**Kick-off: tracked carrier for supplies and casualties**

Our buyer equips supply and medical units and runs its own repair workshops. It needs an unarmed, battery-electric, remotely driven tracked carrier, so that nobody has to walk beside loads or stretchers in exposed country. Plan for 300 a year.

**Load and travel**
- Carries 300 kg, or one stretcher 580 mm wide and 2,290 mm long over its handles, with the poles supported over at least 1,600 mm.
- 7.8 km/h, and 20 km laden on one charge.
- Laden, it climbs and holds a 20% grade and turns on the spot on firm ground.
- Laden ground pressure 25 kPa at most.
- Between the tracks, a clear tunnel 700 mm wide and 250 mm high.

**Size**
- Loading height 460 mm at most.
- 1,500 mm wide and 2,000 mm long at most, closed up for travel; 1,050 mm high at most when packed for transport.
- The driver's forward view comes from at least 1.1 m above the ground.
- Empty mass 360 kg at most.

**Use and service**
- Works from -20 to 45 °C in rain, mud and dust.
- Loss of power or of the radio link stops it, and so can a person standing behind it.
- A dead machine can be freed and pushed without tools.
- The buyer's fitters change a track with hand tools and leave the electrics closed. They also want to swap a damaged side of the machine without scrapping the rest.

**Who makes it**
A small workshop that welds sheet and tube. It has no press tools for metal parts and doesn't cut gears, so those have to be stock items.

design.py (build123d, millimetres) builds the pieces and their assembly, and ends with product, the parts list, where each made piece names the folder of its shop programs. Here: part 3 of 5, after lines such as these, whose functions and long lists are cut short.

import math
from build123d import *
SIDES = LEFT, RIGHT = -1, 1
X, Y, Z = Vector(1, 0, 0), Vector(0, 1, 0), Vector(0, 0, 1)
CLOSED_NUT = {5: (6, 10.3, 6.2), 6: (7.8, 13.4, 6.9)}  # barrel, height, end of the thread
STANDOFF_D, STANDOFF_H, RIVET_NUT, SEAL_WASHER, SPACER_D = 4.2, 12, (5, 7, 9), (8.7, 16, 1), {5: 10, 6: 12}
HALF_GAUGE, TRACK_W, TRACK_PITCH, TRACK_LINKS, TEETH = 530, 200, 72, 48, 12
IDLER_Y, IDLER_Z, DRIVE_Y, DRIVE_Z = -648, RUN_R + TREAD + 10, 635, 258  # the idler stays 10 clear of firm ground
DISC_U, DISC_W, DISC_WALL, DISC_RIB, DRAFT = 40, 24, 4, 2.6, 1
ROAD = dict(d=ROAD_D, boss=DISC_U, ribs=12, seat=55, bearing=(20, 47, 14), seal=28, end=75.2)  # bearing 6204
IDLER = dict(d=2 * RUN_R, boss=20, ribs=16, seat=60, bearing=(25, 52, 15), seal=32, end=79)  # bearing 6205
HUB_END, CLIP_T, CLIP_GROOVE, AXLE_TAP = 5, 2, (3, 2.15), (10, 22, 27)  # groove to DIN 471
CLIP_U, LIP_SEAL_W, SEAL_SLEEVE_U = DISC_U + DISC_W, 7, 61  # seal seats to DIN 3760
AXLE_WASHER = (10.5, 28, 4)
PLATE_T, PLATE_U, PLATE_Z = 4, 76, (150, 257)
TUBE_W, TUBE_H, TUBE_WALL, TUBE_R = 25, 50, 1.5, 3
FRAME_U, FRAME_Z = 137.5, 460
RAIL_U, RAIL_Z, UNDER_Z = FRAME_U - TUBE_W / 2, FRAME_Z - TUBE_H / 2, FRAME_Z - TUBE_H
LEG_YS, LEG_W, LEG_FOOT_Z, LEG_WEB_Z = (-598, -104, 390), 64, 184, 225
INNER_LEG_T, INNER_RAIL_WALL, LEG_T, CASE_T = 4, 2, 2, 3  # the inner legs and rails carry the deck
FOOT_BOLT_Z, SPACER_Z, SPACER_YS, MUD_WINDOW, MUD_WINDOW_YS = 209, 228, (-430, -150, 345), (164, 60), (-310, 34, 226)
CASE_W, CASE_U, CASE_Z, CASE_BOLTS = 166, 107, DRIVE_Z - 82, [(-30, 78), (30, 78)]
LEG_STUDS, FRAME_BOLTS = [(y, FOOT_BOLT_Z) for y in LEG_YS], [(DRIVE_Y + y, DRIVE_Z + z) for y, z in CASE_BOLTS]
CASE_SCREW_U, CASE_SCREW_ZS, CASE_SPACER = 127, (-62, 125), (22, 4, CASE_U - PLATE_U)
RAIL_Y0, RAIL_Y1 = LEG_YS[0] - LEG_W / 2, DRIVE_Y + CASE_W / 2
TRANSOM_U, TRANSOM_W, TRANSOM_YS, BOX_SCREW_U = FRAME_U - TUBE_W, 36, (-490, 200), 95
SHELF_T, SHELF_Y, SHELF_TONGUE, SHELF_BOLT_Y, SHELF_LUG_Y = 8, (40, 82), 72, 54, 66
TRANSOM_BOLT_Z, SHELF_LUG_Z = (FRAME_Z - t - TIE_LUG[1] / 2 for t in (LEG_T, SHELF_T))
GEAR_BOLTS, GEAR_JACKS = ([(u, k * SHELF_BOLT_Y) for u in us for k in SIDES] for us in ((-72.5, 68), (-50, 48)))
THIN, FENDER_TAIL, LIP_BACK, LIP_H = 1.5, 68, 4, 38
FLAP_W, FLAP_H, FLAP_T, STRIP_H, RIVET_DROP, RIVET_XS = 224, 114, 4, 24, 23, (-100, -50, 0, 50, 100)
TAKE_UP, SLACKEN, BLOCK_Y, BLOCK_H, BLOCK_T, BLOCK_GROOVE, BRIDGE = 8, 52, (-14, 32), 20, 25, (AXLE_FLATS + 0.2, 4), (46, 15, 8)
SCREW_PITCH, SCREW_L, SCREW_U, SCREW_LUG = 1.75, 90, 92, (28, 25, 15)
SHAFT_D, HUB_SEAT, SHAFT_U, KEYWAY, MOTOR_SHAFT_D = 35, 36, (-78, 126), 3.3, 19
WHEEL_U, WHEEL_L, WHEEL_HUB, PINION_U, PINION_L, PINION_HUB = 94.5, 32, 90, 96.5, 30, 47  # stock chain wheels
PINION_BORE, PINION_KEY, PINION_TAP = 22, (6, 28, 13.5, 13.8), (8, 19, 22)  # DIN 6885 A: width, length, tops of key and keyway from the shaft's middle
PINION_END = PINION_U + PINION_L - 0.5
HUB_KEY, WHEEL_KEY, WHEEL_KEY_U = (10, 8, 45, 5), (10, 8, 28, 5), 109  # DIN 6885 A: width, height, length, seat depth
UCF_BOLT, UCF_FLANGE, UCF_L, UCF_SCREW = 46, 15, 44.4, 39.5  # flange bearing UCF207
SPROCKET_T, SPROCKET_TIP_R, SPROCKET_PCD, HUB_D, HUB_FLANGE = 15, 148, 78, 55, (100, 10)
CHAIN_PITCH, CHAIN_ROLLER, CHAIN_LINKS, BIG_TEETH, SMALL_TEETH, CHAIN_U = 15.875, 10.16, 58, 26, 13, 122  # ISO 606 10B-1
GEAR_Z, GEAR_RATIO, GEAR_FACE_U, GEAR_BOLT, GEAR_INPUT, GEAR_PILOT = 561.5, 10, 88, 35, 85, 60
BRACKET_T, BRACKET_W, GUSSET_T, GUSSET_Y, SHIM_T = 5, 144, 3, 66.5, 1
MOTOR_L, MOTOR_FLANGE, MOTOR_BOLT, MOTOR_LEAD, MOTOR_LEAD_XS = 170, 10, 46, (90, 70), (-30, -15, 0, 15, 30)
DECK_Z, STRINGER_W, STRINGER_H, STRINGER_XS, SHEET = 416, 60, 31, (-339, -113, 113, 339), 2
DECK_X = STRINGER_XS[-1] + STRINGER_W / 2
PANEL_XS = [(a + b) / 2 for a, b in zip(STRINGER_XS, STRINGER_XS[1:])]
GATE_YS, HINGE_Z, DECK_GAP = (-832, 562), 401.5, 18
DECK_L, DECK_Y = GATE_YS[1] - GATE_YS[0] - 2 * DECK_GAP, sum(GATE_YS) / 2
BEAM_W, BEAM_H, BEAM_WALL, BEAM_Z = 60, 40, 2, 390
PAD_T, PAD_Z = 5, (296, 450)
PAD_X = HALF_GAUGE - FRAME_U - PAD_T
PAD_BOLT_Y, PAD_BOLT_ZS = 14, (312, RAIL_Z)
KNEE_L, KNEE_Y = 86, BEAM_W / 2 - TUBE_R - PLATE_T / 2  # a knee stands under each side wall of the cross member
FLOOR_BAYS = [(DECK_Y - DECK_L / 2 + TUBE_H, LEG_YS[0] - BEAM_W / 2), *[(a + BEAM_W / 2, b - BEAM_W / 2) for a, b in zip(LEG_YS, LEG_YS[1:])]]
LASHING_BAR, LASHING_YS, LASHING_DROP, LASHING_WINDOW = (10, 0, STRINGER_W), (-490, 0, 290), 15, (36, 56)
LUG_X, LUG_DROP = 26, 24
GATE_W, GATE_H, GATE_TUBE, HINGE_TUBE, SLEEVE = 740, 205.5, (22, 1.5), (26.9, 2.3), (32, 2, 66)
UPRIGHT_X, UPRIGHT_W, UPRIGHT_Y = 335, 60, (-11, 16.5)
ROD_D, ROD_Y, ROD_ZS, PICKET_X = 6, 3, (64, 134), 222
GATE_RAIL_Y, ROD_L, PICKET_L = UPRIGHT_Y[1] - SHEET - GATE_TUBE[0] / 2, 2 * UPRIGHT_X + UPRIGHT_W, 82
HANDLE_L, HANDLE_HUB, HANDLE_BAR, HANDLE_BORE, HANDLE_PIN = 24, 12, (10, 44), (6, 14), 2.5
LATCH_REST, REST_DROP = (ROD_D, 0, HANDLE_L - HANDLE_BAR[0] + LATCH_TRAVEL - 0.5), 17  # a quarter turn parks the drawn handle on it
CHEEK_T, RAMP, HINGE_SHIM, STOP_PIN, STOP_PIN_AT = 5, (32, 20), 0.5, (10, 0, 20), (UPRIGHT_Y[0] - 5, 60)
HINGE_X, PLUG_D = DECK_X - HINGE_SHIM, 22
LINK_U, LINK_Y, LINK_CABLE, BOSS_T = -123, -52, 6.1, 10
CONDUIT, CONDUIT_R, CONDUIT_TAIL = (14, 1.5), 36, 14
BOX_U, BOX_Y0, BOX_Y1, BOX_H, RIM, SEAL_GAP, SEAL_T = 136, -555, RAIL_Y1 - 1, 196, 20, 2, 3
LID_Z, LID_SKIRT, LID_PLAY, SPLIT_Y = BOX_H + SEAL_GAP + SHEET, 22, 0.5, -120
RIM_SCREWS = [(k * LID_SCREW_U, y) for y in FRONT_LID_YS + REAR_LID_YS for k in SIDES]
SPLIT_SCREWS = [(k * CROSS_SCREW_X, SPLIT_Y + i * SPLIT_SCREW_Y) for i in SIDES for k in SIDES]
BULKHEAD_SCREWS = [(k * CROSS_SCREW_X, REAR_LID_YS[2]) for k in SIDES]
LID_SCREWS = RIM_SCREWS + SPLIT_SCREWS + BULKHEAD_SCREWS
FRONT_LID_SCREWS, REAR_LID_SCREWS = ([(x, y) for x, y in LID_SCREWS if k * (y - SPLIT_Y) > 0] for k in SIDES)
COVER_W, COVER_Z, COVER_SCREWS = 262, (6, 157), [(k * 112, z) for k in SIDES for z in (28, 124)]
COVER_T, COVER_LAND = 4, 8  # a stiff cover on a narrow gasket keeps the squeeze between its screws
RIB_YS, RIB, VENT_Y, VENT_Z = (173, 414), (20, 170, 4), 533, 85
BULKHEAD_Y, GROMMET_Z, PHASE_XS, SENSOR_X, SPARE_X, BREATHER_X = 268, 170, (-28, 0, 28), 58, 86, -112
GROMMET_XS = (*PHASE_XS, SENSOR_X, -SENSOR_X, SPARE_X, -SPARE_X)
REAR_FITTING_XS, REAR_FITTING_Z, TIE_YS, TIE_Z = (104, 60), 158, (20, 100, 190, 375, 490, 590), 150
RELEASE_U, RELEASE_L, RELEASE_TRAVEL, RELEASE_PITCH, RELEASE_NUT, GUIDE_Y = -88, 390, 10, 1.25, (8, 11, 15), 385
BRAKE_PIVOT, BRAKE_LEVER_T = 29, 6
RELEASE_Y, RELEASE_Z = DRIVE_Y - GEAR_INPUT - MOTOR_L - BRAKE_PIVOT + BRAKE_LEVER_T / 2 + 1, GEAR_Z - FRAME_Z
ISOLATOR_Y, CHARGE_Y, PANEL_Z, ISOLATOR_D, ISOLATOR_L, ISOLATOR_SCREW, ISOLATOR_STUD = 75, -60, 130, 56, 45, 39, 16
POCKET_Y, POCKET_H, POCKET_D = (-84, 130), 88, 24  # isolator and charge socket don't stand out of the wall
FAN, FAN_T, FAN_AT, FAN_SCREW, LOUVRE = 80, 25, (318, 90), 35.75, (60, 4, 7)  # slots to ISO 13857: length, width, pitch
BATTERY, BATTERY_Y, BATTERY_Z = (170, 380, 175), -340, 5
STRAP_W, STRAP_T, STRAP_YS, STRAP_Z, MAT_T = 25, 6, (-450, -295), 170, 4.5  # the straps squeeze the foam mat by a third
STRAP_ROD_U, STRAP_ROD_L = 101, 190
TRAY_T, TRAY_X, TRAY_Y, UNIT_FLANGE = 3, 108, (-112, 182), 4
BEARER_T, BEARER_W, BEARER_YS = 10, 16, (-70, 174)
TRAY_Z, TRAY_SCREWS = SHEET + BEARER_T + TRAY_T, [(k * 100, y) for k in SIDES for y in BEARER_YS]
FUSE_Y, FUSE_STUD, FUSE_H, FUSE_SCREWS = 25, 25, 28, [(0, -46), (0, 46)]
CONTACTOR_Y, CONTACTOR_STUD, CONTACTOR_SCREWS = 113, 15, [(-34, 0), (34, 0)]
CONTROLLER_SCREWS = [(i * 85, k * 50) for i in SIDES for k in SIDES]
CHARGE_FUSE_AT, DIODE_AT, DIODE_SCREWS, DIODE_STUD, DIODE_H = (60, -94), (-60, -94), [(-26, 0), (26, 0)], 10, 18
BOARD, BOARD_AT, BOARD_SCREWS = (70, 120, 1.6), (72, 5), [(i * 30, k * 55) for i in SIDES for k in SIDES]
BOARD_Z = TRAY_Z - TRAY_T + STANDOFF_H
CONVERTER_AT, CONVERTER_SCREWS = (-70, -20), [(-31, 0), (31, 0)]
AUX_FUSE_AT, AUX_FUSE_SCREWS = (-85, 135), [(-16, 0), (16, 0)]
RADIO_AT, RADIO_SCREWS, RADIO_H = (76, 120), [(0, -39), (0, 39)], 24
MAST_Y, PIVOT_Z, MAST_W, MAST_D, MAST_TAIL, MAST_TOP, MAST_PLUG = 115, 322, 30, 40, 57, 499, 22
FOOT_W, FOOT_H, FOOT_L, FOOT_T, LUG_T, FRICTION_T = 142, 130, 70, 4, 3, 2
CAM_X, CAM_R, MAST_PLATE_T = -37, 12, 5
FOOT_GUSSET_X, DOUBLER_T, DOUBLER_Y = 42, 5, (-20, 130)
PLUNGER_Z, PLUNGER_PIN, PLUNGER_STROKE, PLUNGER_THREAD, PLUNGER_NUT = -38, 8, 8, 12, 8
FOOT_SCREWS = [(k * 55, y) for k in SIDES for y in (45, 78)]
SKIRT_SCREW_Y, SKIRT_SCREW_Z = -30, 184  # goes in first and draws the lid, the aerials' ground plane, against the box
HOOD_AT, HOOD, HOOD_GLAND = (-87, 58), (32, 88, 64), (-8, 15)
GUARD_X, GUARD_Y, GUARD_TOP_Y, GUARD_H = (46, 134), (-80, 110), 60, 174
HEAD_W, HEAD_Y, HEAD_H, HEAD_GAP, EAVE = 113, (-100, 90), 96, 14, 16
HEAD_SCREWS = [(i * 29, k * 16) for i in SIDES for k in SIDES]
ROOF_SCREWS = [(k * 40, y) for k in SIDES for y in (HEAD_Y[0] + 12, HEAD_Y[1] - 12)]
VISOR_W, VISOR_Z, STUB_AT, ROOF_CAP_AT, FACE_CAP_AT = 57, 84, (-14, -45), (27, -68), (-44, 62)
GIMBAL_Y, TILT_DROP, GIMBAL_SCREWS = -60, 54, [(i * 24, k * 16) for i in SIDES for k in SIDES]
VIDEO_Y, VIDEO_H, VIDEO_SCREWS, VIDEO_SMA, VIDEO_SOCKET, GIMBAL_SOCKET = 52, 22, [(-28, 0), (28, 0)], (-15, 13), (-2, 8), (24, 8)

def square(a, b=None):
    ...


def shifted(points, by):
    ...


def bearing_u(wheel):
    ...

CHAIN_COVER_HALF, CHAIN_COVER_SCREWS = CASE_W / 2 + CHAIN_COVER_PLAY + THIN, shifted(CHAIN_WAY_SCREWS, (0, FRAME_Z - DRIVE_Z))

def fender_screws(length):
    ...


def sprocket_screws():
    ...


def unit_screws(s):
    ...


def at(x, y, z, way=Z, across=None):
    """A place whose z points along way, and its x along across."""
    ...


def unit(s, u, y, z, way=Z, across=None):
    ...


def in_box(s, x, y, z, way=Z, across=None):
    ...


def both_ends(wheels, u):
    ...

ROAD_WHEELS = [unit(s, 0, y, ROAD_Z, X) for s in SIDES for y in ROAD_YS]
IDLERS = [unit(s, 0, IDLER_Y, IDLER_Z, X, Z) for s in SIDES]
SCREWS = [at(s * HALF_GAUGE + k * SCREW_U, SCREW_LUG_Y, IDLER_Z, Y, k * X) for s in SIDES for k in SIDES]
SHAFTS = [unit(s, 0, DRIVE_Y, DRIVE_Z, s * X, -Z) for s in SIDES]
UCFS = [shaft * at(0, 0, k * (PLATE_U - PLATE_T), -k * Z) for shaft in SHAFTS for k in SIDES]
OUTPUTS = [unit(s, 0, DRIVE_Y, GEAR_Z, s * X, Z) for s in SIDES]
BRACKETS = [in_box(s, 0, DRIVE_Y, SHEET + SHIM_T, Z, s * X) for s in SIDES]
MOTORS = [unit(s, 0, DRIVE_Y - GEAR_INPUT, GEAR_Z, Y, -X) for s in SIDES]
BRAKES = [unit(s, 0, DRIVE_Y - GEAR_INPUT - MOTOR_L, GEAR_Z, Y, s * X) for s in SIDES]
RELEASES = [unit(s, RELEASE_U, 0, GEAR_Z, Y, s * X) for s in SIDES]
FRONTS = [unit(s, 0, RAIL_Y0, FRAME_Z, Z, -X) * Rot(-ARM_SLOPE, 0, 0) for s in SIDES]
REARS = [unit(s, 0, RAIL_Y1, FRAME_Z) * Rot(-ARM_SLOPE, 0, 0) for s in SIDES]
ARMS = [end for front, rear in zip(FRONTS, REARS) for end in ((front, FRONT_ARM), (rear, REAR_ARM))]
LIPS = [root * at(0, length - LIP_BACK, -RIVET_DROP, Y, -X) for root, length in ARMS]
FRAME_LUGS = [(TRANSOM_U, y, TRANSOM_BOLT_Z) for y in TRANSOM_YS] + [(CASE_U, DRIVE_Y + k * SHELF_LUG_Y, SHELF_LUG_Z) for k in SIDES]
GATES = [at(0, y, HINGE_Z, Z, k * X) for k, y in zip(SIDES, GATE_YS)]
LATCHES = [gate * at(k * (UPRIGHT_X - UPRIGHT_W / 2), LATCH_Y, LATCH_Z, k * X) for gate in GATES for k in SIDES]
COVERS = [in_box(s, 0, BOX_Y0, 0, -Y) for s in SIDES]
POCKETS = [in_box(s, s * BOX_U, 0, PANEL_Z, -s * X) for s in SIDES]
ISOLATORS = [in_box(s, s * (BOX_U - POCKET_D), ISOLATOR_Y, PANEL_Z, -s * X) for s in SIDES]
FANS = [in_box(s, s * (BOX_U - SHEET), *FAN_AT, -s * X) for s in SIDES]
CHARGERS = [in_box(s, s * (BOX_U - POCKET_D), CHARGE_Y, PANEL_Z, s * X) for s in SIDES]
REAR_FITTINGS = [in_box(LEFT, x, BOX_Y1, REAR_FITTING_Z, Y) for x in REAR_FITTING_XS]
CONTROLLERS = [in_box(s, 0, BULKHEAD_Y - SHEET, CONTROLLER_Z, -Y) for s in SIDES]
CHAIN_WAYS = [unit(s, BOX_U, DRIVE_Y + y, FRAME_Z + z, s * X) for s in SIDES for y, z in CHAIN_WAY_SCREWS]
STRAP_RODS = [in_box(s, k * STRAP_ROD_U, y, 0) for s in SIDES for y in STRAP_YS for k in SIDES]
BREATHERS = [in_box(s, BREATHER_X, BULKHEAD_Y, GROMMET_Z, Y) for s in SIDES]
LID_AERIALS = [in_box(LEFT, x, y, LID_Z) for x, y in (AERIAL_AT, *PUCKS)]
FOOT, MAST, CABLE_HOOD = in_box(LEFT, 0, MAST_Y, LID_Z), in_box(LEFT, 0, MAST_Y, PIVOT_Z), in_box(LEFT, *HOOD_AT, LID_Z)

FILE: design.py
HEAD = MAST * Pos(0, 0, MAST_TOP + MAST_PLATE_T)
ROOF, GIMBAL = HEAD * Pos(0, 0, HEAD_H + SHEET), HEAD * Pos(0, GIMBAL_Y, 0)
LUG_FACE, MAST_GLAND = MAST_W / 2 + FRICTION_T + LUG_T, CABLE_HOOD * at(HOOD[0] / 2, *HOOD_GLAND, X)

PLACES = {
    "Side plate": [unit(s, k * (PLATE_U - PLATE_T / 2), 0, 0) for s in SIDES for k in SIDES],
    "Plate spacer": [at(s * HALF_GAUGE + PLATE_U - PLATE_T, y, SPACER_Z, Z, Y) for s in SIDES for y in SPACER_YS],
    "Inner leg": [unit(s, -FRAME_U, y, UNDER_Z, Z, -s * X) for s in SIDES for y in LEG_YS],
    "Outer leg": [unit(s, FRAME_U, y, UNDER_Z, Z, s * X) for s in SIDES for y in LEG_YS],
    "Drive leg": [unit(s, -FRAME_U, DRIVE_Y, UNDER_Z, Z, -s * X) for s in SIDES],
    "Leg foot": [unit(s, PLATE_U, y, FOOT_BOLT_Z, s * X) for s in SIDES for y in LEG_YS],
    "Chain case": [unit(s, CASE_U, DRIVE_Y, DRIVE_Z, Z, s * X) for s in SIDES],
    "Case floor": [unit(s, CASE_U, DRIVE_Y, CASE_Z, Z, s * X) for s in SIDES],
    "Case spacer": [unit(s, (CASE_U + PLATE_U) / 2, y, z, X) for s in SIDES for y, z in FRAME_BOLTS],
    "Inner rail": [unit(s, -RAIL_U, RAIL_Y0, RAIL_Z) for s in SIDES],
    "Outer rail": [unit(s, RAIL_U, RAIL_Y0, RAIL_Z) for s in SIDES],
    "Threaded plug": [unit(s, -FRAME_U, y + k * PAD_BOLT_Y, RAIL_Z, s * X) for s in SIDES for y in LEG_YS for k in SIDES] + [gate * at(k * HINGE_X, 0, 0, -k * X) for gate in GATES for k in SIDES],
    "Rail sleeve": [unit(s, RAIL_U, y, TRANSOM_BOLT_Z, s * X) for s in SIDES for y in TRANSOM_YS],
    "Link conduit": [unit(s, -RAIL_U, LINK_Y, FRAME_Z, Z, -s * X) for s in SIDES],
    "Conduit bush": [unit(s, -RAIL_U - CONDUIT_R - CONDUIT_TAIL, LINK_Y, UNDER_Z - CONDUIT_R, -s * X) for s in SIDES],
    "Transom": [unit(s, 0, y, FRAME_Z) for s in SIDES for y in TRANSOM_YS],
    "Transom weld nut": [unit(s, k * BOX_SCREW_U, y, FRAME_Z - LEG_T, -Z) for s in SIDES for y in TRANSOM_YS for k in SIDES],
    "Gear shelf": [unit(s, 0, DRIVE_Y, FRAME_Z - SHELF_T / 2, s * k * Z, s * X) for s in SIDES for k in SIDES],
    "Frame lug": [unit(s, u, y, z, s * X) for s in SIDES for u, y, z in FRAME_LUGS],
    "Front fender arm": [Pos(s * k * RAIL_U, 0, 0) * root for s, root in zip(SIDES, FRONTS) for k in SIDES],
    "Rear fender arm": [Pos(s * k * RAIL_U, 0, 0) * root for s, root in zip(SIDES, REARS) for k in SIDES],
    "Arm cap": [Pos(s * k * RAIL_U, 0, 0) * root * at(0, length, -TUBE_H / 2, Y) for s, ends in zip(SIDES, (ARMS[:2], ARMS[2:])) for k in SIDES for root, length in ends],
    "Frame weld nut": [unit(s, PLATE_U - PLATE_T, y, z, -s * X) for s in SIDES for y, z in FRAME_BOLTS],
    "Leg weld nut": [unit(s, INNER_LEG_T - FRAME_U, y + k * PAD_BOLT_Y, PAD_BOLT_ZS[0], s * X) for s in SIDES for y in LEG_YS for k in SIDES],
    "Leg stud": [unit(s, PLATE_U - PLATE_T, y, z, -s * X) for s in SIDES for y, z in LEG_STUDS],
    "Leg lock nut": [unit(s, PLATE_U + PLATE_T, y, z, s * X) for s in SIDES for y, z in LEG_STUDS],
    "Case bolt": [unit(s, CASE_U + CASE_T, y, z, s * X) for s in SIDES for y, z in FRAME_BOLTS],
    "Transom bolt, thread lock": [unit(s, FRAME_U, y, z, s * X) for s in SIDES for _, y, z in FRAME_LUGS[:2]],
    "Shelf bolt, thread lock": [unit(s, u + CASE_T, y, z, s * X) for s in SIDES for u, y, z in FRAME_LUGS[2:]],
    "Track": [unit(s, 0, 0, 0) for s in SIDES],
    "Road wheel hub": ROAD_WHEELS,
    "Road wheel": both_ends(ROAD_WHEELS, DISC_U + DISC_W / 2),
    "Road wheel circlip": both_ends(ROAD_WHEELS, CLIP_U),
    "Road axle": ROAD_WHEELS,
    "Road bearing inner ring": both_ends(ROAD_WHEELS, bearing_u(ROAD)),
    "Road bearing outer ring": both_ends(ROAD_WHEELS, bearing_u(ROAD)),
    "Road seal sleeve": both_ends(ROAD_WHEELS, SEAL_SLEEVE_U),
    "Road wheel lip seal": both_ends(ROAD_WHEELS, CLIP_U + HUB_END - LIP_SEAL_W),
    "Road axle washer": both_ends(ROAD_WHEELS, PLATE_U),
    "Road axle bolt, thread lock": both_ends(ROAD_WHEELS, PLATE_U + AXLE_WASHER[2]),
    "Idler hub": IDLERS,
    "Idler wheel": both_ends(IDLERS, DISC_U + DISC_W / 2),
    "Idler circlip": both_ends(IDLERS, CLIP_U),
    "Idler axle": IDLERS,
    "Idler bearing inner ring": both_ends(IDLERS, bearing_u(IDLER)),
    "Idler bearing outer ring": both_ends(IDLERS, bearing_u(IDLER)),
    "Idler seal sleeve": both_ends(IDLERS, SEAL_SLEEVE_U),
    "Idler lip seal": both_ends(IDLERS, CLIP_U + HUB_END - LIP_SEAL_W),
    "Slide block": [at(s * HALF_GAUGE + k * (PLATE_U + BLOCK_T / 2), IDLER_Y, IDLER_Z, k * Z, k * X) for s in SIDES for k in SIDES],
    "Idler bolt, thread lock": both_ends(IDLERS, PLATE_U + BLOCK_T),
    "Slot bridge": [at(s * HALF_GAUGE + k * PLATE_U, IDLER_Y + BLOCK_Y[0] - TAKE_UP, IDLER_Z, k * X) for s in SIDES for k in SIDES],
    "Tension lug": SCREWS,
    "Tension screw": [screw * Pos(0, 0, SCREW_L - SLACKEN) for screw in SCREWS],
    "Tension lock nut": [screw * Pos(0, 0, SCREW_LUG[2]) for screw in SCREWS],
    "Drive shaft": SHAFTS,
    "Hub key": [shaft * at(HUB_SEAT / 2 - HUB_KEY[3], 0, 0, X, Z) for shaft in SHAFTS],
    "Chain wheel key": [shaft * at(SHAFT_D / 2 - WHEEL_KEY[3], 0, WHEEL_KEY_U, X, Z) for shaft in SHAFTS],
    "Sprocket hub": SHAFTS,
    "Sprocket": SHAFTS,
    "Sprocket screw, thread lock": [shaft * Pos(x, y, SPROCKET_T / 2) for shaft in SHAFTS for x, y in sprocket_screws()],
    "Flange bearing housing": UCFS,
    "Flange bearing insert": UCFS,
    "Bearing set screw": [bearing * at(SHAFT_D / 2 + 6, 0, UCF_SCREW, X) for bearing in UCFS],
    "Bearing bolt": [bearing * at(x, y, -PLATE_T, -Z) for bearing in UCFS for x, y in square(UCF_BOLT)],
    "Bearing lock nut": [bearing * Pos(x, y, UCF_FLANGE) for bearing in UCFS for x, y in square(UCF_BOLT)],
    "Chain wheel": [shaft * Pos(0, 0, WHEEL_U) for shaft in SHAFTS],
    "Taper bush": [shaft * Pos(0, 0, WHEEL_U) for shaft in SHAFTS],
    "Chain": [unit(s, CHAIN_U, DRIVE_Y, DRIVE_Z) for s in SIDES],
    "Chain cover": [unit(s, BOX_U + SEAL_GAP, DRIVE_Y, DRIVE_Z, Z, s * X) for s in SIDES],
    "Case gasket": [unit(s, BOX_U + SEAL_GAP, DRIVE_Y, DRIVE_Z, -s * X, Z) for s in SIDES],
    "Case seal": [shaft * Pos(0, 0, CASE_U + CASE_T) for shaft in SHAFTS],
    "Chain cover screw, thread lock": [unit(s, CASE_SCREW_U, DRIVE_Y + k * CHAIN_COVER_HALF, DRIVE_Z + z, k * Y) for s in SIDES for k in SIDES for z in CASE_SCREW_ZS],
    "Chain way nut": [place * at(0, 0, -SHEET, -Z) for place in CHAIN_WAYS],
    "Chain way spacer": CHAIN_WAYS,
    "Chain way screw, thread lock": [place * Pos(0, 0, SEAL_GAP + THIN) for place in CHAIN_WAYS],
    "Case rivet nut": [unit(s, CASE_SCREW_U, DRIVE_Y + k * (CASE_W / 2 - RIVET_NUT[2]), DRIVE_Z + z, k * Y) for s in SIDES for k in SIDES for z in CASE_SCREW_ZS],
    "Chain pinion": [output * Pos(0, 0, PINION_U) for output in OUTPUTS],
    "Pinion washer": [output * Pos(0, 0, PINION_U + PINION_L) for output in OUTPUTS],
    "Pinion bolt, thread lock": [output * Pos(0, 0, PINION_U + PINION_L + 3) for output in OUTPUTS],
    "Reducer case": [unit(s, 0, DRIVE_Y, GEAR_Z, s * X, -Y) for s in SIDES],
    "Reducer output": OUTPUTS,
    "Reducer input": MOTORS,
    "Motor stator": MOTORS,
    "Motor rotor": MOTORS,
    "Motor brake": BRAKES,
    "Brake lever": [brake * Pos(0, 0, -BRAKE_PIVOT) for brake in BRAKES],
    "Release rod": [rod * Pos(0, 0, RELEASE_Y + RELEASE_L) for rod in RELEASES],
    "Release knob, thread lock": [rod * Pos(0, 0, BOX_Y1 + RELEASE_TRAVEL) for rod in RELEASES],
    "Release stop nut": [rod * at(0, 0, GUIDE_Y, -Z) for rod in RELEASES],
    "Release guide": [rod * Pos(0, 0, GUIDE_Y) for rod in RELEASES],
    "Release rivet nut": [rod * Pos(0, 0, BOX_Y1 - RELEASE_NUT[2]) for rod in RELEASES],
    "Motor screw, thread lock": [motor * at(x, y, -MOTOR_FLANGE, -Z) for motor in MOTORS for x, y in square(MOTOR_BOLT)],
    "Gear bracket": BRACKETS,
    "Bracket gusset": [bracket * at(GEAR_FACE_U, k * GUSSET_Y, BRACKET_T, Z, Y) for bracket in BRACKETS for k in SIDES],
    "Chain shim": [bracket * at(u, 0, -SHIM_T, Z, k * X) for bracket in BRACKETS for k, (u, _) in zip(SIDES, GEAR_BOLTS[::2])],
    "Reducer screw, thread lock": [output * Pos(x, y, GEAR_FACE_U + BRACKET_T) for output in OUTPUTS for x, y in square(GEAR_BOLT)],
    "Bracket washer": [bracket * Pos(u, y, BRACKET_T) for bracket in BRACKETS for u, y in GEAR_BOLTS],
    "Bracket screw, thread lock": [bracket * Pos(u, y, BRACKET_T + 1.6) for bracket in BRACKETS for u, y in GEAR_BOLTS],
    "Jack screw": [bracket * Pos(u, y, 20 - SHIM_T - SHEET) for bracket in BRACKETS for u, y in GEAR_JACKS],
    "Front fender": FRONTS,
    "Rear fender": REARS,
    "Mud flap": LIPS,
    "Flap strip": [lip * Pos(0, 0, FLAP_T) for lip in LIPS],
    "Flap rivet": [lip * Pos(x, 0, FLAP_T + SHEET) for lip in LIPS for x in RIVET_XS],
    "Rivet nut": [root * Pos(k * RAIL_U, y, -RIVET_NUT[2]) for root, length in ARMS for k in SIDES for y in fender_screws(length)],
    "Fender screw, thread lock": [root * Pos(k * RAIL_U, y, THIN) for root, length in ARMS for k in SIDES for y in fender_screws(length)],
    "Cross member": [Pos(0, y, BEAM_Z) for y in LEG_YS],
    "End bar": [Pos(0, DECK_Y + k * (DECK_L - TUBE_H) / 2, BEAM_Z + (BEAM_H - TUBE_W) / 2) for k in SIDES],
    "Stringer": [Pos(x, DECK_Y, DECK_Z) for x in STRINGER_XS[1:3]],
    "Outer stringer": [Pos(x, DECK_Y, DECK_Z) for x in STRINGER_XS[::3]],
    "Lashing bar": [at(x, y, DECK_Z - LASHING_DROP, X) for x in STRINGER_XS[::3] for y in LASHING_YS],
    "Floor panel": [Pos(x, DECK_Y, BEAM_Z + BEAM_H / 2) for x in PANEL_XS],
    "Floor rib": [Pos(x, y, BEAM_Z + BEAM_H / 2) for x in PANEL_XS for y, _ in FLOOR_BAYS[1:]],
    "Front floor rib": [Pos(x, FLOOR_BAYS[0][0], BEAM_Z + BEAM_H / 2) for x in PANEL_XS],
    "Cable gutter": [Pos(0, LINK_Y, BEAM_Z - BEAM_H / 2)],
    "Deck pad": [Pos(s * (PAD_X + PAD_T / 2), y, BEAM_Z) for y in LEG_YS for s in SIDES],
    "Knee": [at(s * PAD_X, y + k * KNEE_Y, BEAM_Z - BEAM_H / 2, Z, s * X) for y in LEG_YS for s in SIDES for k in SIDES],
    "Pad bolt, thread lock": [at(s * PAD_X, y + k * PAD_BOLT_Y, z, -s * X) for s in SIDES for y in LEG_YS for k in SIDES for z in PAD_BOLT_ZS],
    "Tow lug": [gate * Pos(x + k * LUG_X, -DECK_GAP - 14, DECK_Z - STRINGER_H - HINGE_Z) for gate in GATES for x in STRINGER_XS[1:3] for k in SIDES],
    "Gate stop": [gate * Pos(k * UPRIGHT_X, 0, DECK_Z - STRINGER_H - HINGE_Z) for gate in GATES for k in SIDES],
    "Left gate cheek": [gate * Pos(-DECK_X - CHEEK_T / 2, 0, 0) for gate in GATES],
    "Right gate cheek": [gate * Pos(DECK_X + CHEEK_T / 2, 0, 0) for gate in GATES],
    "Hinge tube": [gate * at(0, 0, 0, X) for gate in GATES],
    "Hinge shim": [gate * at(k * HINGE_X, 0, 0, k * X) for gate in GATES for k in SIDES],
    "Hinge bolt, thread lock": [gate * at(k * (DECK_X + CHEEK_T), 0, 0, k * X) for gate in GATES for k in SIDES],
    "Gate stop pin": [gate * at(k * (DECK_X + CHEEK_T - STOP_PIN[2] / 2), *STOP_PIN_AT, k * X) for gate in GATES for k in SIDES],
    "Gate sleeve": [gate * at(k * UPRIGHT_X, 0, 0, X) for gate in GATES for k in (-1, 0, 1)],
    "Left upright": [gate * Pos(-UPRIGHT_X, 0, 0) for gate in GATES],
    "Middle upright": GATES,
    "Right upright": [gate * Pos(UPRIGHT_X, 0, 0) for gate in GATES],
    "Gate rail": [gate * at(0, GATE_RAIL_Y, GATE_H, X) for gate in GATES],
    "Rail cap": [gate * at(k * GATE_W / 2, GATE_RAIL_Y, GATE_H, k * X) for gate in GATES for k in SIDES],
    "Gate rod": [gate * at(0, ROD_Y, z, X) for gate in GATES for z in ROD_ZS],
    "Gate picket": [gate * Pos(k * PICKET_X, ROD_Y - ROD_D, sum(ROD_ZS) / 2) for gate in GATES for k in SIDES],
    "Rail packing": [gate * at(0, GATE_RAIL_Y - (GATE_TUBE[0] + ROD_D) / 2, GATE_H, X) for gate in GATES],
    "Latch bolt": LATCHES,
    "Latch spring": [latch * Pos(0, 0, SHEET) for latch in LATCHES],
    "Latch handle": LATCHES,
    "Handle pin": [latch * at(0, 0, -HANDLE_BORE[1] / 2, X) for latch in LATCHES],
    "Latch rest": [Pos(0, 0, -REST_DROP) * latch * at(0, 0, -LATCH_REST[2] / 2, -Z) for latch in LATCHES],
    "Left box": [in_box(LEFT, 0, 0, 0)],
    "Right box": [in_box(RIGHT, 0, 0, 0)],

    "Front wall": [in_box(s, 0, BOX_Y0, 0, Z, -X) for s in SIDES],
    "Left rear wall": [in_box(LEFT, 0, BOX_Y1, 0)],
    "Right rear wall": [in_box(RIGHT, 0, BOX_Y1, 0)],
    "Bulkhead": [in_box(s, 0, BULKHEAD_Y, 0) for s in SIDES],
    "Rim bar": [in_box(s, 0, SPLIT_Y - RIM, 0, Z, -X) for s in SIDES],
    "Switch pocket": POCKETS,
    "Pocket end": [pocket * Pos(y + k * SHEET / 2, 0, 0) for pocket in POCKETS for k, y in zip(SIDES, POCKET_Y)],
    "Fan": FANS,
    "Fan screw": [fan * at(x, y, -SHEET, -Z) for fan in FANS for x, y in square(FAN_SCREW)],
    "Fan lock nut": [fan * Pos(x, y, FAN_T) for fan in FANS for x, y in square(FAN_SCREW)],
    "Box rib": [in_box(s, -s * BOX_U, y, RIB[1] / 2 + 5, -s * X) for s in SIDES for y in RIB_YS],
    "Battery stop": [in_box(s, 0, BATTERY_Y, SHEET) * Rot(0, 0, 90 * k) * Pos(0, -(BATTERY[1 - k % 2] + RIB[2] + 1) / 2, 0) for s in SIDES for k in range(4)],
    "Gland boss": [in_box(s, s * LINK_U, LINK_Y, SHEET, Z, s * X) for s in SIDES],
    "Tie mount": [in_box(s, s * (SHEET - BOX_U), y, TIE_Z, s * X) for s, ys in zip(SIDES, (TIE_YS, TIE_YS[:2])) for y in ys],
    "Rim nut": [in_box(s, x, y, BOX_H - SHEET, -Z) for s in SIDES for x, y in RIM_SCREWS],
    "Rim bar nut": [in_box(s, x, y, BOX_H - SHEET, -Z) for s in SIDES for x, y in SPLIT_SCREWS],
    "Bulkhead nut": [in_box(s, x, y, BOX_H - SHEET, -Z) for s in SIDES for x, y in BULKHEAD_SCREWS],
    "Box screw, thread lock": [in_box(s, k * BOX_SCREW_U, y, SHEET + SEAL_WASHER[2]) for s in SIDES for y in TRANSOM_YS for k in SIDES],
    "Floor seal": [in_box(s, k * BOX_SCREW_U, y, SHEET) for s in SIDES for y in TRANSOM_YS for k in SIDES],
    "Lid gasket": [in_box(s, 0, 0, BOX_H) for s in SIDES],
    "Lid spacer": [in_box(s, x, y, BOX_H) for s in SIDES for x, y in LID_SCREWS],
    "Battery lid": [in_box(s, 0, 0, LID_Z) for s in SIDES],
    "Mast lid": [in_box(LEFT, 0, 0, LID_Z)],
    "Drive lid": [in_box(RIGHT, 0, 0, LID_Z)],
    "Battery lid screw": [in_box(s, x, y, LID_Z) for s in SIDES for x, y in FRONT_LID_SCREWS],
    "Rear lid screw": [in_box(s, x, y, LID_Z) for s in SIDES for x, y in REAR_LID_SCREWS],
    "Skirt nut": [in_box(LEFT, BOX_U - SHEET, SKIRT_SCREW_Y, SKIRT_SCREW_Z, -X)],
    "Skirt screw": [in_box(LEFT, BOX_U + LID_PLAY + SHEET, SKIRT_SCREW_Y, SKIRT_SCREW_Z, X)],
    "Cover nut": [cover * at(x, z, -SHEET, -Z) for cover in COVERS for x, z in COVER_SCREWS],
    "Cover gasket": COVERS,
    "Cover spacer": [cover * Pos(x, z, 0) for cover in COVERS for x, z in COVER_SCREWS],
    "End cover": [cover * Pos(0, 0, SEAL_GAP) for cover in COVERS],
    "Cover screw": [cover * Pos(x, z, SEAL_GAP + COVER_T) for cover in COVERS for x, z in COVER_SCREWS],
    "Battery mat": [in_box(s, 0, BATTERY_Y, SHEET) for s in SIDES],
    "Battery": [in_box(s, 0, BATTERY_Y, BATTERY_Z) for s in SIDES],
    "Battery strap": [in_box(s, 0, y, STRAP_Z) for s in SIDES for y in STRAP_YS],
    "Strap rod nut": [rod * at(0, 0, 0, -Z) for rod in STRAP_RODS],
    "Strap rod, thread lock": [rod * Pos(0, 0, STRAP_ROD_L - 5) for rod in STRAP_RODS],
    "Strap wing nut": [rod * at(0, 0, STRAP_Z + STRAP_T, Z, Y) for rod in STRAP_RODS],
    "Plate bearer": [in_box(s, 0, y, SHEET) for s in SIDES for y in BEARER_YS],
    "Left equipment plate": [in_box(LEFT, 0, 0, TRAY_Z - TRAY_T)],
    "Right equipment plate": [in_box(RIGHT, 0, 0, TRAY_Z - TRAY_T)],
    "Plate screw, thread lock": [in_box(s, x, y, TRAY_Z) for s in SIDES for x, y in TRAY_SCREWS],
    "Unit nut": [in_box(s, x, y, TRAY_Z - TRAY_T, -Z) for s in SIDES for x, y in unit_screws(s)],
    "Main fuse": [in_box(s, 0, FUSE_Y, TRAY_Z) for s in SIDES],
    "Contactor": [in_box(s, 0, CONTACTOR_Y, TRAY_Z) for s in SIDES],
    "Motor controller": CONTROLLERS,
    "Controller nut": [place * at(x, y, -SHEET, -Z) for place in CONTROLLERS for x, y in CONTROLLER_SCREWS],
    "Controller screw, thread lock": [place * Pos(x, y, UNIT_FLANGE) for place in CONTROLLERS for x, y in CONTROLLER_SCREWS],
    "Charge fuse": [in_box(s, *CHARGE_FUSE_AT, TRAY_Z) for s in SIDES],
    "Charge diode": [in_box(s, *DIODE_AT, TRAY_Z) for s in SIDES],
    "Auxiliary fuse": [in_box(LEFT, *AUX_FUSE_AT, TRAY_Z)],
    "Converter": [in_box(LEFT, *CONVERTER_AT, TRAY_Z)],
    "Radio": [in_box(LEFT, *RADIO_AT, TRAY_Z)],
    "Unit screw": [in_box(s, x, y, TRAY_Z + UNIT_FLANGE) for s in SIDES for x, y in unit_screws(s)],
    "Board standoff": [in_box(LEFT, x, y, TRAY_Z - TRAY_T) for x, y in shifted(BOARD_SCREWS, BOARD_AT)],
    "Vehicle board": [in_box(LEFT, *BOARD_AT, BOARD_Z)],
    "Board screw": [in_box(LEFT, x, y, BOARD_Z + BOARD[2]) for x, y in shifted(BOARD_SCREWS, BOARD_AT)],
    "Isolator": ISOLATORS,
    "Isolator nut": [switch * Pos(k * ISOLATOR_SCREW, 0, SHEET) for switch in ISOLATORS for k in SIDES],
    "Isolator screw": [switch * at(k * ISOLATOR_SCREW, 0, -UNIT_FLANGE, -Z) for switch in ISOLATORS for k in SIDES],
    "Charge socket": CHARGERS,
    "Stop button": REAR_FITTINGS[1:],
    "Reversing camera": REAR_FITTINGS[:1],
    "Panel nut": [fitting * at(0, 0, -SHEET, -Z) for fitting in CHARGERS + REAR_FITTINGS],
    "Bulkhead grommet": [in_box(s, x, BULKHEAD_Y, GROMMET_Z, -Y) for s in SIDES for x in GROMMET_XS],
    "Link gland": [in_box(s, s * LINK_U, LINK_Y, SHEET + BOSS_T, Z, Y) for s in SIDES],
    "Breather": BREATHERS,
    "Aerial base": LID_AERIALS[:1],
    "Aerial socket": [LID_AERIALS[0] * Pos(0, 0, 21)],
    "Aerial rod": [LID_AERIALS[0] * Pos(0, 0, 72)],
    "Puck aerial": LID_AERIALS[1:],
    "Stub aerial": [ROOF * Pos(*STUB_AT, 0)],
    "Gland nut": [fitting * at(0, 0, -SHEET, -Z) for fitting in BREATHERS + LID_AERIALS + [MAST_GLAND, ROOF * Pos(*STUB_AT, 0)]],
    "Guard roof": [in_box(LEFT, sum(GUARD_X) / 2, 0, LID_Z)],
    "Guard side": [in_box(LEFT, GUARD_X[1] - SHEET / 2, 0, LID_Z)],
    "Guard open side": [in_box(LEFT, GUARD_X[0] + SHEET / 2, 0, LID_Z)],
    "Cable hood": [CABLE_HOOD],
    "Hood side": [CABLE_HOOD * Pos((SHEET - HOOD[0]) / 2, 0, 0)],
    "Hood gland side": [CABLE_HOOD * Pos((HOOD[0] - SHEET) / 2, 0, 0)],
    "Mast gland": [MAST_GLAND],
    "Mast foot": [FOOT],
    "Mast lug": [MAST * Pos(k * (LUG_FACE - LUG_T / 2), 0, 0) for k in SIDES],
    "Foot gusset": [FOOT * Pos(k * FOOT_GUSSET_X, MAST_D / 2 + FOOT_T, FOOT_T) for k in SIDES],
    "Plunger nut": [MAST * at(LUG_FACE, 0, PLUNGER_Z, X)],
    "Plunger body": [MAST * at(LUG_FACE + PLUNGER_NUT, 0, PLUNGER_Z, X)],
    "Plunger pin": [MAST * at(LUG_FACE + PLUNGER_NUT, 0, PLUNGER_Z, X)],
    "Foot doubler": [FOOT * Pos(0, 0, -SHEET)],
    "Foot nut": [FOOT * at(x, y, -SHEET - DOUBLER_T, -Z) for x, y in FOOT_SCREWS],
    "Mast foot screw, thread lock": [FOOT * Pos(x, y, FOOT_T) for x, y in FOOT_SCREWS],
    "Mast": [MAST],
    "Mast bush": [MAST * at(0, 0, 0, X)],
    "Mast plate": [MAST * Pos(0, 0, MAST_TOP)],
    "Mast plug": [MAST * Pos(0, 0, -MAST_TAIL)],
    "Friction washer": [MAST * at(k * MAST_W / 2, 0, 0, k * X) for k in SIDES],
    "Clamp rod": [MAST * at(CAM_X, 0, 0, X, Z)],
    "Clamp saddle": [MAST * at(-LUG_FACE, 0, 0, -X)],
    "Clamp lever": [MAST * Pos(CAM_X, 0, 0)],
    "Clamp nut": [MAST * at(LUG_FACE, 0, 0, X)],
    "Head": [HEAD],
    "Visor": [HEAD * Pos(0, HEAD_Y[0], VISOR_Z)],
    "Head screw, thread lock": [HEAD * Pos(x, y, SHEET) for x, y in HEAD_SCREWS],
    "Head grommet": [HEAD],
    "Head roof": [ROOF],
    "Roof nut": [ROOF * at(x, y, -2 * SHEET, -Z) for x, y in ROOF_SCREWS],
    "Roof screw": [ROOF * Pos(x, y, 0) for x, y in ROOF_SCREWS],
    "Blanking cap": [ROOF * Pos(*ROOF_CAP_AT, 0), HEAD * at(FACE_CAP_AT[0], HEAD_Y[0], FACE_CAP_AT[1], -Y)],
    "Video transmitter": [HEAD * Pos(0, VIDEO_Y, SHEET)],
    "Transmitter screw, thread lock": [HEAD * at(x, VIDEO_Y + y, 0, -Z) for x, y in VIDEO_SCREWS],
    "Gimbal base": [GIMBAL],
    "Gimbal yoke": [GIMBAL],
    "Gimbal camera": [GIMBAL * Pos(0, 0, -TILT_DROP)],
    "Gimbal lens": [GIMBAL * Pos(0, 0, -TILT_DROP)],
    "Gimbal screw, thread lock": [GIMBAL * Pos(x, y, SHEET) for x, y in GIMBAL_SCREWS],
}


def placed(name, piece):
    return [place * piece for place in PLACES[name]]


def copies(*names):
    return [f"{name}-{k + 1}" for name in names for k in range(len(PLACES[name]))]


def share(k, count, *names):
    """The copies that go with the k-th of so many like sub-assemblies."""
    return [copy for name in names for copy in copies(name)[k * len(PLACES[name]) // count:(k + 1) * len(PLACES[name]) // count]]


def place_of(copy):
    name, _, number = copy.rpartition("-")
    return PLACES[name][int(number) - 1]


def on_side(s, name):
    return [copy for copy in copies(name) if s * place_of(copy).position.X > 0]


def apart(copy, other):
    return (place_of(copy).position - place_of(other).position).length


def axis_of(copy):
    return tuple(round(v, 6) + 0 for v in place_of(copy).z_axis.direction)


# Materials and bought units

S235, S355, DC01, C45 = "mild steel S235", "structural steel S355", "steel DC01", "steel C45"
ALLOY, BAR_ALLOY = "aluminium 5052-H32", "aluminium 6061-T6"
SAND, ZINC, BLACK = "#cbc7ba paint", "zinc steel", "black plastic"
MOTOR = "BLDC motor 48 V 2.5 kW 3000 rpm, 14 N m peak, with Hall sensors, thermistor and 12 N m spring brake with varistor, hand release and its switch"
REDUCER = "right-angle planetary gearbox, size 90, 10:1, sealed, with clamp hub and keyed output shaft 22"
CHAIN_WHEEL = "chain wheel 10B-1, 26 hardened teeth, with taper bush 2012 of bore 35"
ROAD_BEARING, IDLER_BEARING = "sealed ball bearing 6204-2RS C3", "sealed ball bearing 6205-2RS C3"
FLANGE_BEARING = "flange ball bearing unit UCF207, sealed"
GIMBAL_CAMERA = "pan and tilt gimbal camera 12 V 5 W, IP66, brushless motors with encoders, potted lead"
PLUNGER = "spring index plunger M16 x 1.5, hardened pin 8, stroke 8, thread with locking patch"
AERIAL, CAM_LEVER = "stub aerial on an N mount, M16 stud, coax lead", "quick-release cam lever M8 x 70"


def made(material, finish=SAND, **more):
    return {"material": material, "finish": finish, **more}


def bought(name, grams, finish=ZINC, material="steel", **more):
    return {"bought": name, "grams": grams, "finish": finish, "material": material, **more}


def thread(male, d, pitch, start, end, x=0, y=0):
    return {"male": male, "d": d, "pitch": pitch, "from": [x, y, start], "to": [x, y, end]}


def flange_bolt(d, length, grams):
    return bought(f"hexagon flange bolt DIN 6921 M{d} x {length}, 8.8", grams, threads=[thread(True, d, {8: 1.25, 10: 1.5}[d], 0, -length)])


PANEL_STUD = thread(True, 16, 1.5, 0, -10)
BLIND_RIVET_NUT = bought("knurled blind rivet nut M5 with flush head", 1.3, threads=[thread(False, 5, 0.8, 0, RIVET_NUT[2])])  # drawn without its upset bulge
CLOSED_NUTS = {d: bought(f"closed-end self-clinching nut M{d}", grams, threads=[thread(False, d, pitch, -0.9, CLOSED_NUT[d][2])]) for d, pitch, grams in ((5, 0.8, 2), (6, 1, 5))}
GASKET_SPACER = bought("spacer washer 5.3 x 10 x 2", 0.9)
MEMBRANE_GROMMET = bought("membrane grommet for a 16 hole and cables of 3 to 8", 2, "black rubber", "rubber EPDM")  # drawn without the skin that closes round the cable
BONDED_SEAL = bought("bonded sealing washer 8.7 x 16 x 1, steel with NBR lip", 1)  # drawn as one ring
REDUCER_THREADS = [thread(False, 8, 1.25, GEAR_FACE_U, GEAR_FACE_U - 12, x, y) for x, y in square(GEAR_BOLT)] + [
    {"male": False, "d": 8, "pitch": 1.25, "from": [GEAR_INPUT, y, z], "to": [GEAR_INPUT - 12, y, z]} for y, z in square(MOTOR_BOLT)]

PIECES = {
    "Side plate": made(S355),
    "Plate spacer": made(S235),
    "Inner leg": made(S355),
    "Outer leg": made(S235),
    "Drive leg": made(S235),
    "Leg foot": made(S235),
    "Chain case": made(S235),
    "Case floor": made(S235),
    "Case spacer": made(S235),
    "Inner rail": made(S355),
    "Outer rail": made(S235),
    "Threaded plug": made(S235),
    "Rail sleeve": made(S235),
    "Link conduit": made(S235),
    "Conduit bush": bought("push-in end bush for conduit of bore 11", 0.4, BLACK, "TPE"),
    "Transom": made(S235),
    "Transom weld nut": bought("weld nut DIN 929 M8", 5, SAND, threads=[thread(False, 8, 1.25, 0, 6.5)]),
    "Gear shelf": made(S355),
    "Frame lug": made(S355),
    "Front fender arm": made(S235),
    "Rear fender arm": made(S235),
    "Arm cap": made(S235),
    "Frame weld nut": bought("weld nut DIN 929 M10", 10, SAND, threads=[thread(False, 10, 1.5, 0, 8)]),
    "Leg weld nut": bought("weld nut DIN 929 M10", 10, SAND, threads=[thread(False, 10, 1.5, 0, 8)]),
    "Leg stud": bought("stud DIN 976 M10 x 25, 4.8, unplated", 13, "steel", threads=[thread(True, 10, 1.5, 0, -25)]),
    "Leg lock nut": bought("hexagon flange lock nut DIN 6927 M10", 12, threads=[thread(False, 10, 1.5, 0, 11.4)]),
    "Case bolt": flange_bolt(10, 50, 42),
    "Transom bolt, thread lock": flange_bolt(8, 35, 20),
    "Shelf bolt, thread lock": flange_bolt(8, 12, 13),
    "Track": bought("rubber track 200 x 72 x 48 with steel cores and cords", 43200, "black rubber", "rubber NR"),
    "Road wheel hub": made(BAR_ALLOY, "black anodised aluminium"),
    "Road wheel": made("PA6-GF30", BLACK),
    "Road wheel circlip": bought("circlip DIN 471 55 x 2", 12, "blackened steel", "spring steel", flexible=True),
    "Road axle": made(C45, ZINC),
    "Road bearing inner ring": bought(ROAD_BEARING, 34, "steel"),
    "Road bearing outer ring": bought(ROAD_BEARING, 72, "steel"),
    "Road seal sleeve": made("stainless steel 304", "stainless steel"),
    "Road wheel lip seal": bought("shaft seal DIN 3760 AS 28 x 47 x 7", 14, "black rubber", "rubber NBR"),
    "Road axle washer": bought("hardened washer DIN 6340 10.5 x 28 x 4", 16),
    "Road axle bolt, thread lock": {"bought": "ISO4017 M10x20"},
    "Idler hub": made(BAR_ALLOY, "black anodised aluminium"),
    "Idler wheel": made("PA6-GF30", BLACK),
    "Idler circlip": bought("circlip DIN 471 60 x 2", 13, "blackened steel", "spring steel", flexible=True),
    "Idler axle": made(C45, ZINC),
    "Idler bearing inner ring": bought(IDLER_BEARING, 42, "steel"),
    "Idler bearing outer ring": bought(IDLER_BEARING, 86, "steel"),
    "Idler seal sleeve": made("stainless steel 304", "stainless steel"),
    "Idler lip seal": bought("shaft seal DIN 3760 AS 32 x 52 x 7", 16, "black rubber", "rubber NBR"),
    "Slide block": made(S355, ZINC),
    "Idler bolt, thread lock": {"bought": "ISO4017 M10x40"},
    "Slot bridge": made(S355),
    "Tension lug": made(S355),
    "Tension screw": {"bought": "ISO4017 M12x90"},
    "Tension lock nut": {"bought": "ISO4032 M12"},
    "Drive shaft": made("alloy steel 42CrMo4", ZINC),
    "Hub key": bought("parallel key DIN 6885 A 10 x 8 x 45", 27, "steel"),
    "Chain wheel key": bought("parallel key DIN 6885 A 10 x 8 x 28", 16, "steel"),
    "Sprocket hub": made(C45, ZINC),
    "Sprocket": made("wear steel 450 HB", "black paint"),
    "Sprocket screw, thread lock": {"bought": "ISO4762 M8x25", "finish": ZINC},
    "Flange bearing housing": bought(FLANGE_BEARING, 950, "dark grey paint", "cast iron"),
    "Flange bearing insert": bought(FLANGE_BEARING, 450, "steel", threads=[{"male": False, "d": 6, "pitch": 1, "from": [23.5, 0, UCF_SCREW], "to": [SHAFT_D / 2, 0, UCF_SCREW]}]),
    "Bearing set screw": {"bought": "ISO4026 M6x6"},
    "Bearing bolt": {"bought": "ISO4017 M12x35"},
    "Bearing lock nut": {"bought": "ISO7040 M12"},
    "Chain wheel": bought(CHAIN_WHEEL, 1190, "blackened steel"),
    "Taper bush": bought(CHAIN_WHEEL, 610, "blackened steel", "cast iron"),
    "Chain": bought("roller chain ISO 606 10B-1, 58 links", 860, "blackened steel"),
    "Chain cover": made(ALLOY),
    "Case gasket": made("foam", "black rubber"),
    "Case seal": made("rubber NBR", "black rubber"),
    "Chain cover screw, thread lock": {"bought": "ISO7380 M5x10", "finish": ZINC},
    "Chain way nut": CLOSED_NUTS[5],
    "Chain way spacer": GASKET_SPACER,
    "Chain way screw, thread lock": {"bought": "ISO7380 M5x10", "finish": ZINC},
    "Case rivet nut": BLIND_RIVET_NUT,
    "Chain pinion": bought("chain wheel 10B-1, 13 hardened teeth, bore 22 with keyway DIN 6885", 420, "blackened steel"),
    "Pinion washer": bought("large washer DIN 440 9 x 28 x 3", 13),
    "Pinion bolt, thread lock": {"bought": "ISO4017 M8x20"},
    "Reducer case": bought(REDUCER, 2900, "aluminium", "aluminium", threads=REDUCER_THREADS),
    "Reducer output": bought(REDUCER, 1300, "steel", threads=[thread(False, 8, 1.25, PINION_END, PINION_END - PINION_TAP[1])]),
    "Reducer input": bought(REDUCER, 300, "steel"),
    "Motor stator": bought(MOTOR, 5200, "black paint", "aluminium"),
    "Motor rotor": bought(MOTOR, 2300, "steel"),
    "Motor brake": bought(MOTOR, 1310),
    "Brake lever": bought(MOTOR, 90),
    "Release rod": {"bought": f"ROD M8x{RELEASE_L}"},
    "Release knob, thread lock": bought("star knob DIN 6336 40, M8 bush", 22, "#c0281e plastic", "PA6", threads=[thread(False, 8, 1.25, 0, 20)]),
    "Release stop nut": {"bought": "ISO7040 M8"},
    "Release guide": made(ALLOY),
    "Release rivet nut": bought("knurled blind rivet nut M8 with flush head", 5, threads=[thread(False, 8, 1.25, 0, RELEASE_NUT[2])]),
    "Motor screw, thread lock": {"bought": "ISO4762 M8x20", "finish": ZINC},
    "Gear bracket": made(S355, ZINC),
    "Bracket gusset": made(S355, ZINC),
    "Chain shim": made("galvanised steel DX51D", ZINC),
    "Reducer screw, thread lock": {"bought": "ISO4762 M8x16", "finish": ZINC},
    "Bracket washer": {"bought": "ISO7089 M8"},
    "Bracket screw, thread lock": {"bought": "ISO4762 M8x25", "finish": ZINC},
    "Jack screw": {"bought": "ISO4026 M8x20"},
    "Front fender": made(DC01),
    "Rear fender": made(DC01),
    "Mud flap": made("rubber EPDM", "#14365e plastic"),
    "Flap strip": made(DC01),
    "Flap rivet": {"bought": "RIVET 4x7.5"},
    "Rivet nut": BLIND_RIVET_NUT,
    "Fender screw, thread lock": {"bought": "ISO7380 M5x12", "finish": ZINC},
    "Cross member": made(S355),
    "End bar": made(S235),
    "Stringer": made(S235),
    "Outer stringer": made(S235),
    "Lashing bar": made(S235),
    "Floor panel": made(S355),
    "Floor rib": made(S235),
    "Front floor rib": made(S235),
    "Cable gutter": made(S235),
    "Deck pad": made(S355),
    "Knee": made(S355),
    "Pad bolt, thread lock": flange_bolt(10, 20, 27),
    "Tow lug": made(S355),
    "Gate stop": made(S355),
    "Left gate cheek": made(S235),
    "Right gate cheek": made(S235),
    "Hinge tube": made(S235),
    "Hinge shim": bought("shim washer 10.5 x 22 x 0.5", 1),
    "Hinge bolt, thread lock": {"bought": "ISO4017 M10x20"},
    "Gate stop pin": made(S235),
    "Gate sleeve": made(S235),
    "Left upright": made(S235),
    "Middle upright": made(S235),
    "Right upright": made(S235),
    "Gate rail": made(S235),
    "Rail cap": bought("ribbed tube insert 22", 3, "#cbc7ba plastic", "TPE"),
    "Gate rod": made(S235),
    "Gate picket": made(S235),
    "Rail packing": made(S235),
    "Latch bolt": made("stainless steel 303", "stainless steel"),
    "Latch spring": made("stainless steel 304", "stainless steel"),
    "Latch handle": bought("stainless T-handle 44 with bore 6 and pin hole", 36, "stainless steel", "stainless steel"),
    "Handle pin": bought("spring pin ISO 8752 2.5 x 12", 0.3, "stainless steel", "stainless steel"),
    "Latch rest": made(S235),
    "Left box": made(ALLOY),
    "Right box": made(ALLOY),
    "Front wall": made(ALLOY),
    "Left rear wall": made(ALLOY),
    "Right rear wall": made(ALLOY),
    "Bulkhead": made(ALLOY),
    "Rim bar": made(ALLOY),
    "Switch pocket": made(ALLOY),
    "Pocket end": made(ALLOY),
    "Fan": bought("fan 80 x 80 x 25, 48 V 5 W, IP68, with leads", 110, BLACK, "PBT-GF30"),
    "Fan screw": {"bought": "ISO7380 M4x35", "finish": ZINC},
    "Fan lock nut": {"bought": "ISO10511 M4"},
    "Box rib": made(ALLOY),
    "Battery stop": made(ALLOY),
    "Gland boss": made(ALLOY),
    "Tie mount": bought("adhesive cable tie mount 19 x 19", 1, BLACK, "PA6"),
    "Rim nut": CLOSED_NUTS[5],
    "Rim bar nut": CLOSED_NUTS[5],
    "Bulkhead nut": CLOSED_NUTS[5],
    "Box screw, thread lock": {"bought": "ISO4762 M8x16", "finish": ZINC},
    "Floor seal": BONDED_SEAL,
    "Lid gasket": made("foam", "black rubber"),
    "Lid spacer": GASKET_SPACER,
    "Battery lid": made(ALLOY),
    "Mast lid": made(ALLOY),
    "Drive lid": made(ALLOY),
    "Battery lid screw": {"bought": "ISO7380 M5x10", "finish": ZINC},
    "Rear lid screw": {"bought": "ISO7380 M5x10", "finish": ZINC},
    "Skirt nut": CLOSED_NUTS[5],
    "Skirt screw": {"bought": "ISO7380 M5x10", "finish": "blackened steel"},
    "Cover nut": CLOSED_NUTS[6],
    "Cover gasket": made("foam", "black rubber"),
    "Cover spacer": bought("spacer washer 6.4 x 12 x 2", 1.3),
    "End cover": made(ALLOY),
    "Cover screw": bought("flanged button head screw ISO 7380-2 M6 x 12", 4, threads=[thread(True, 6, 1, 0, -12)]),
    "Battery mat": made("foam", "black rubber"),
    "Battery": bought("self-heating LiFePO4 battery pack 51.2 V 45 Ah with BMS protection, thermistor and CAN", 18500, "#2a3a55 plastic", "ABS"),
    "Battery strap": made(ALLOY, "aluminium"),
    "Strap rod nut": CLOSED_NUTS[5],
    "Strap rod, thread lock": {"bought": f"ROD M5x{STRAP_ROD_L}"},
    "Strap wing nut": bought("wing nut M5 with locking insert", 3.5, threads=[thread(False, 5, 0.8, 0, 6.5)]),
    "Plate bearer": made(ALLOY),
    "Left equipment plate": made(ALLOY, "aluminium"),
    "Right equipment plate": made(ALLOY, "aluminium"),
    "Plate screw, thread lock": {"bought": "ISO7380 M5x12", "finish": ZINC},
    "Unit nut": {"bought": "CLINCH M4"},
    "Main fuse": bought("MEGA fuse 125 A 70 V in its holder", 110, BLACK, "PA6"),
    "Contactor": bought("sealed DC contactor 150 A, coil 12 V 0.5 A, with precharge resistor and two auxiliary NO contacts 2 A 60 V", 380, BLACK, "PA6"),
    "Motor controller": bought("BLDC controller 48 V 120 A peak, gasketed through-wall heat sink, two isolated CAN ports, enable loop, protected brake and fan outputs", 1400, "aluminium", "aluminium"),
    "Controller nut": CLOSED_NUTS[5],
    "Controller screw, thread lock": {"bought": "ISO7380 M5x10", "finish": ZINC},
    "Charge fuse": bought("blade fuse 20 A 80 V in its holder, with leads", 25, BLACK, "PA6"),
    "Charge diode": bought("ideal diode module 80 V 30 A, potted", 45, "aluminium", "aluminium"),
    "Auxiliary fuse": bought("blade fuse 3 A 80 V in its holder, with leads", 25, BLACK, "PA6"),
    "Converter": bought("DC/DC converter 48 V to 12 V 5 A, potted, with leads", 290, "aluminium", "aluminium"),
    "Radio": bought("command radio with LTE and GNSS, 12 V 5 W, three SMA sockets for outside aerials", 160, "dark grey paint", "aluminium"),
    "Unit screw": {"bought": "ISO7380 M4x10", "finish": ZINC},
    "Board standoff": {"bought": "STANDOFF M3x12"},
    "Vehicle board": made("FR4", "green plastic"),
    "Board screw": {"bought": "ISO7380 M3x6", "finish": ZINC},
    "Isolator": bought("battery isolator switch 60 V 200 A, IP67, with its panel gasket", 210, "#b02018 plastic", "PA6"),
    "Isolator nut": CLOSED_NUTS[5],
    "Isolator screw": {"bought": "ISO7380 M5x10", "finish": ZINC},
    "Charge socket": bought("panel socket 2-pole 30 A with cap, IP68, M22", 30, BLACK, "PA6", threads=[thread(True, 22, 1.5, 0, -18)]),
    "Stop button": bought("latching emergency stop button, NC contact 6 A, IP67, M22", 55, "#c0281e plastic", "PA6", threads=[thread(True, 22, 1.5, 0, -34)]),
    "Reversing camera": bought("reversing camera 12 V 1 W, IP68, M22, with M8 socket", 40, BLACK, "aluminium", threads=[thread(True, 22, 1.5, 0, -24)]),
    "Panel nut": bought("panel nut M22 x 1.5", 3, BLACK, "PA6", threads=[thread(False, 22, 1.5, 0, 5)]),
    "Bulkhead grommet": MEMBRANE_GROMMET,
    "Link gland": {"bought": "GLAND M12", "finish": BLACK},
    "Breather": bought("membrane breather vent M16 x 1.5", 5, BLACK, "PA6", threads=[PANEL_STUD]),
    "Aerial base": bought(AERIAL, 70, BLACK, "PA6", threads=[PANEL_STUD]),
    "Aerial socket": bought(AERIAL, 80, "chrome", "stainless steel"),
    "Aerial rod": bought(AERIAL, 30, BLACK, "ASA"),
    "Puck aerial": bought("puck aerial for GNSS or LTE, M16 stud, coax lead", 25, "white plastic", "ASA", threads=[PANEL_STUD]),
    "Stub aerial": bought("stub aerial 5.8 GHz, M16 stud, coax lead", 25, "#10284a plastic", "ASA", threads=[PANEL_STUD]),
    "Gland nut": bought("gland lock nut M16 x 1.5", 2, BLACK, "PA6", threads=[thread(False, 16, 1.5, 0, 5)]),
    "Guard roof": made(ALLOY),
    "Guard side": made(ALLOY),
    "Guard open side": made(ALLOY),
    "Cable hood": made(ALLOY),
    "Hood side": made(ALLOY),
    "Hood gland side": made(ALLOY),
    "Mast gland": {"bought": "GLAND M16", "finish": BLACK},
    "Mast foot": made(S355),
    "Mast lug": made(S355),
    "Foot gusset": made(S355),
    "Plunger nut": {"bought": "ISO4035 M16x1.5", "finish": SAND},
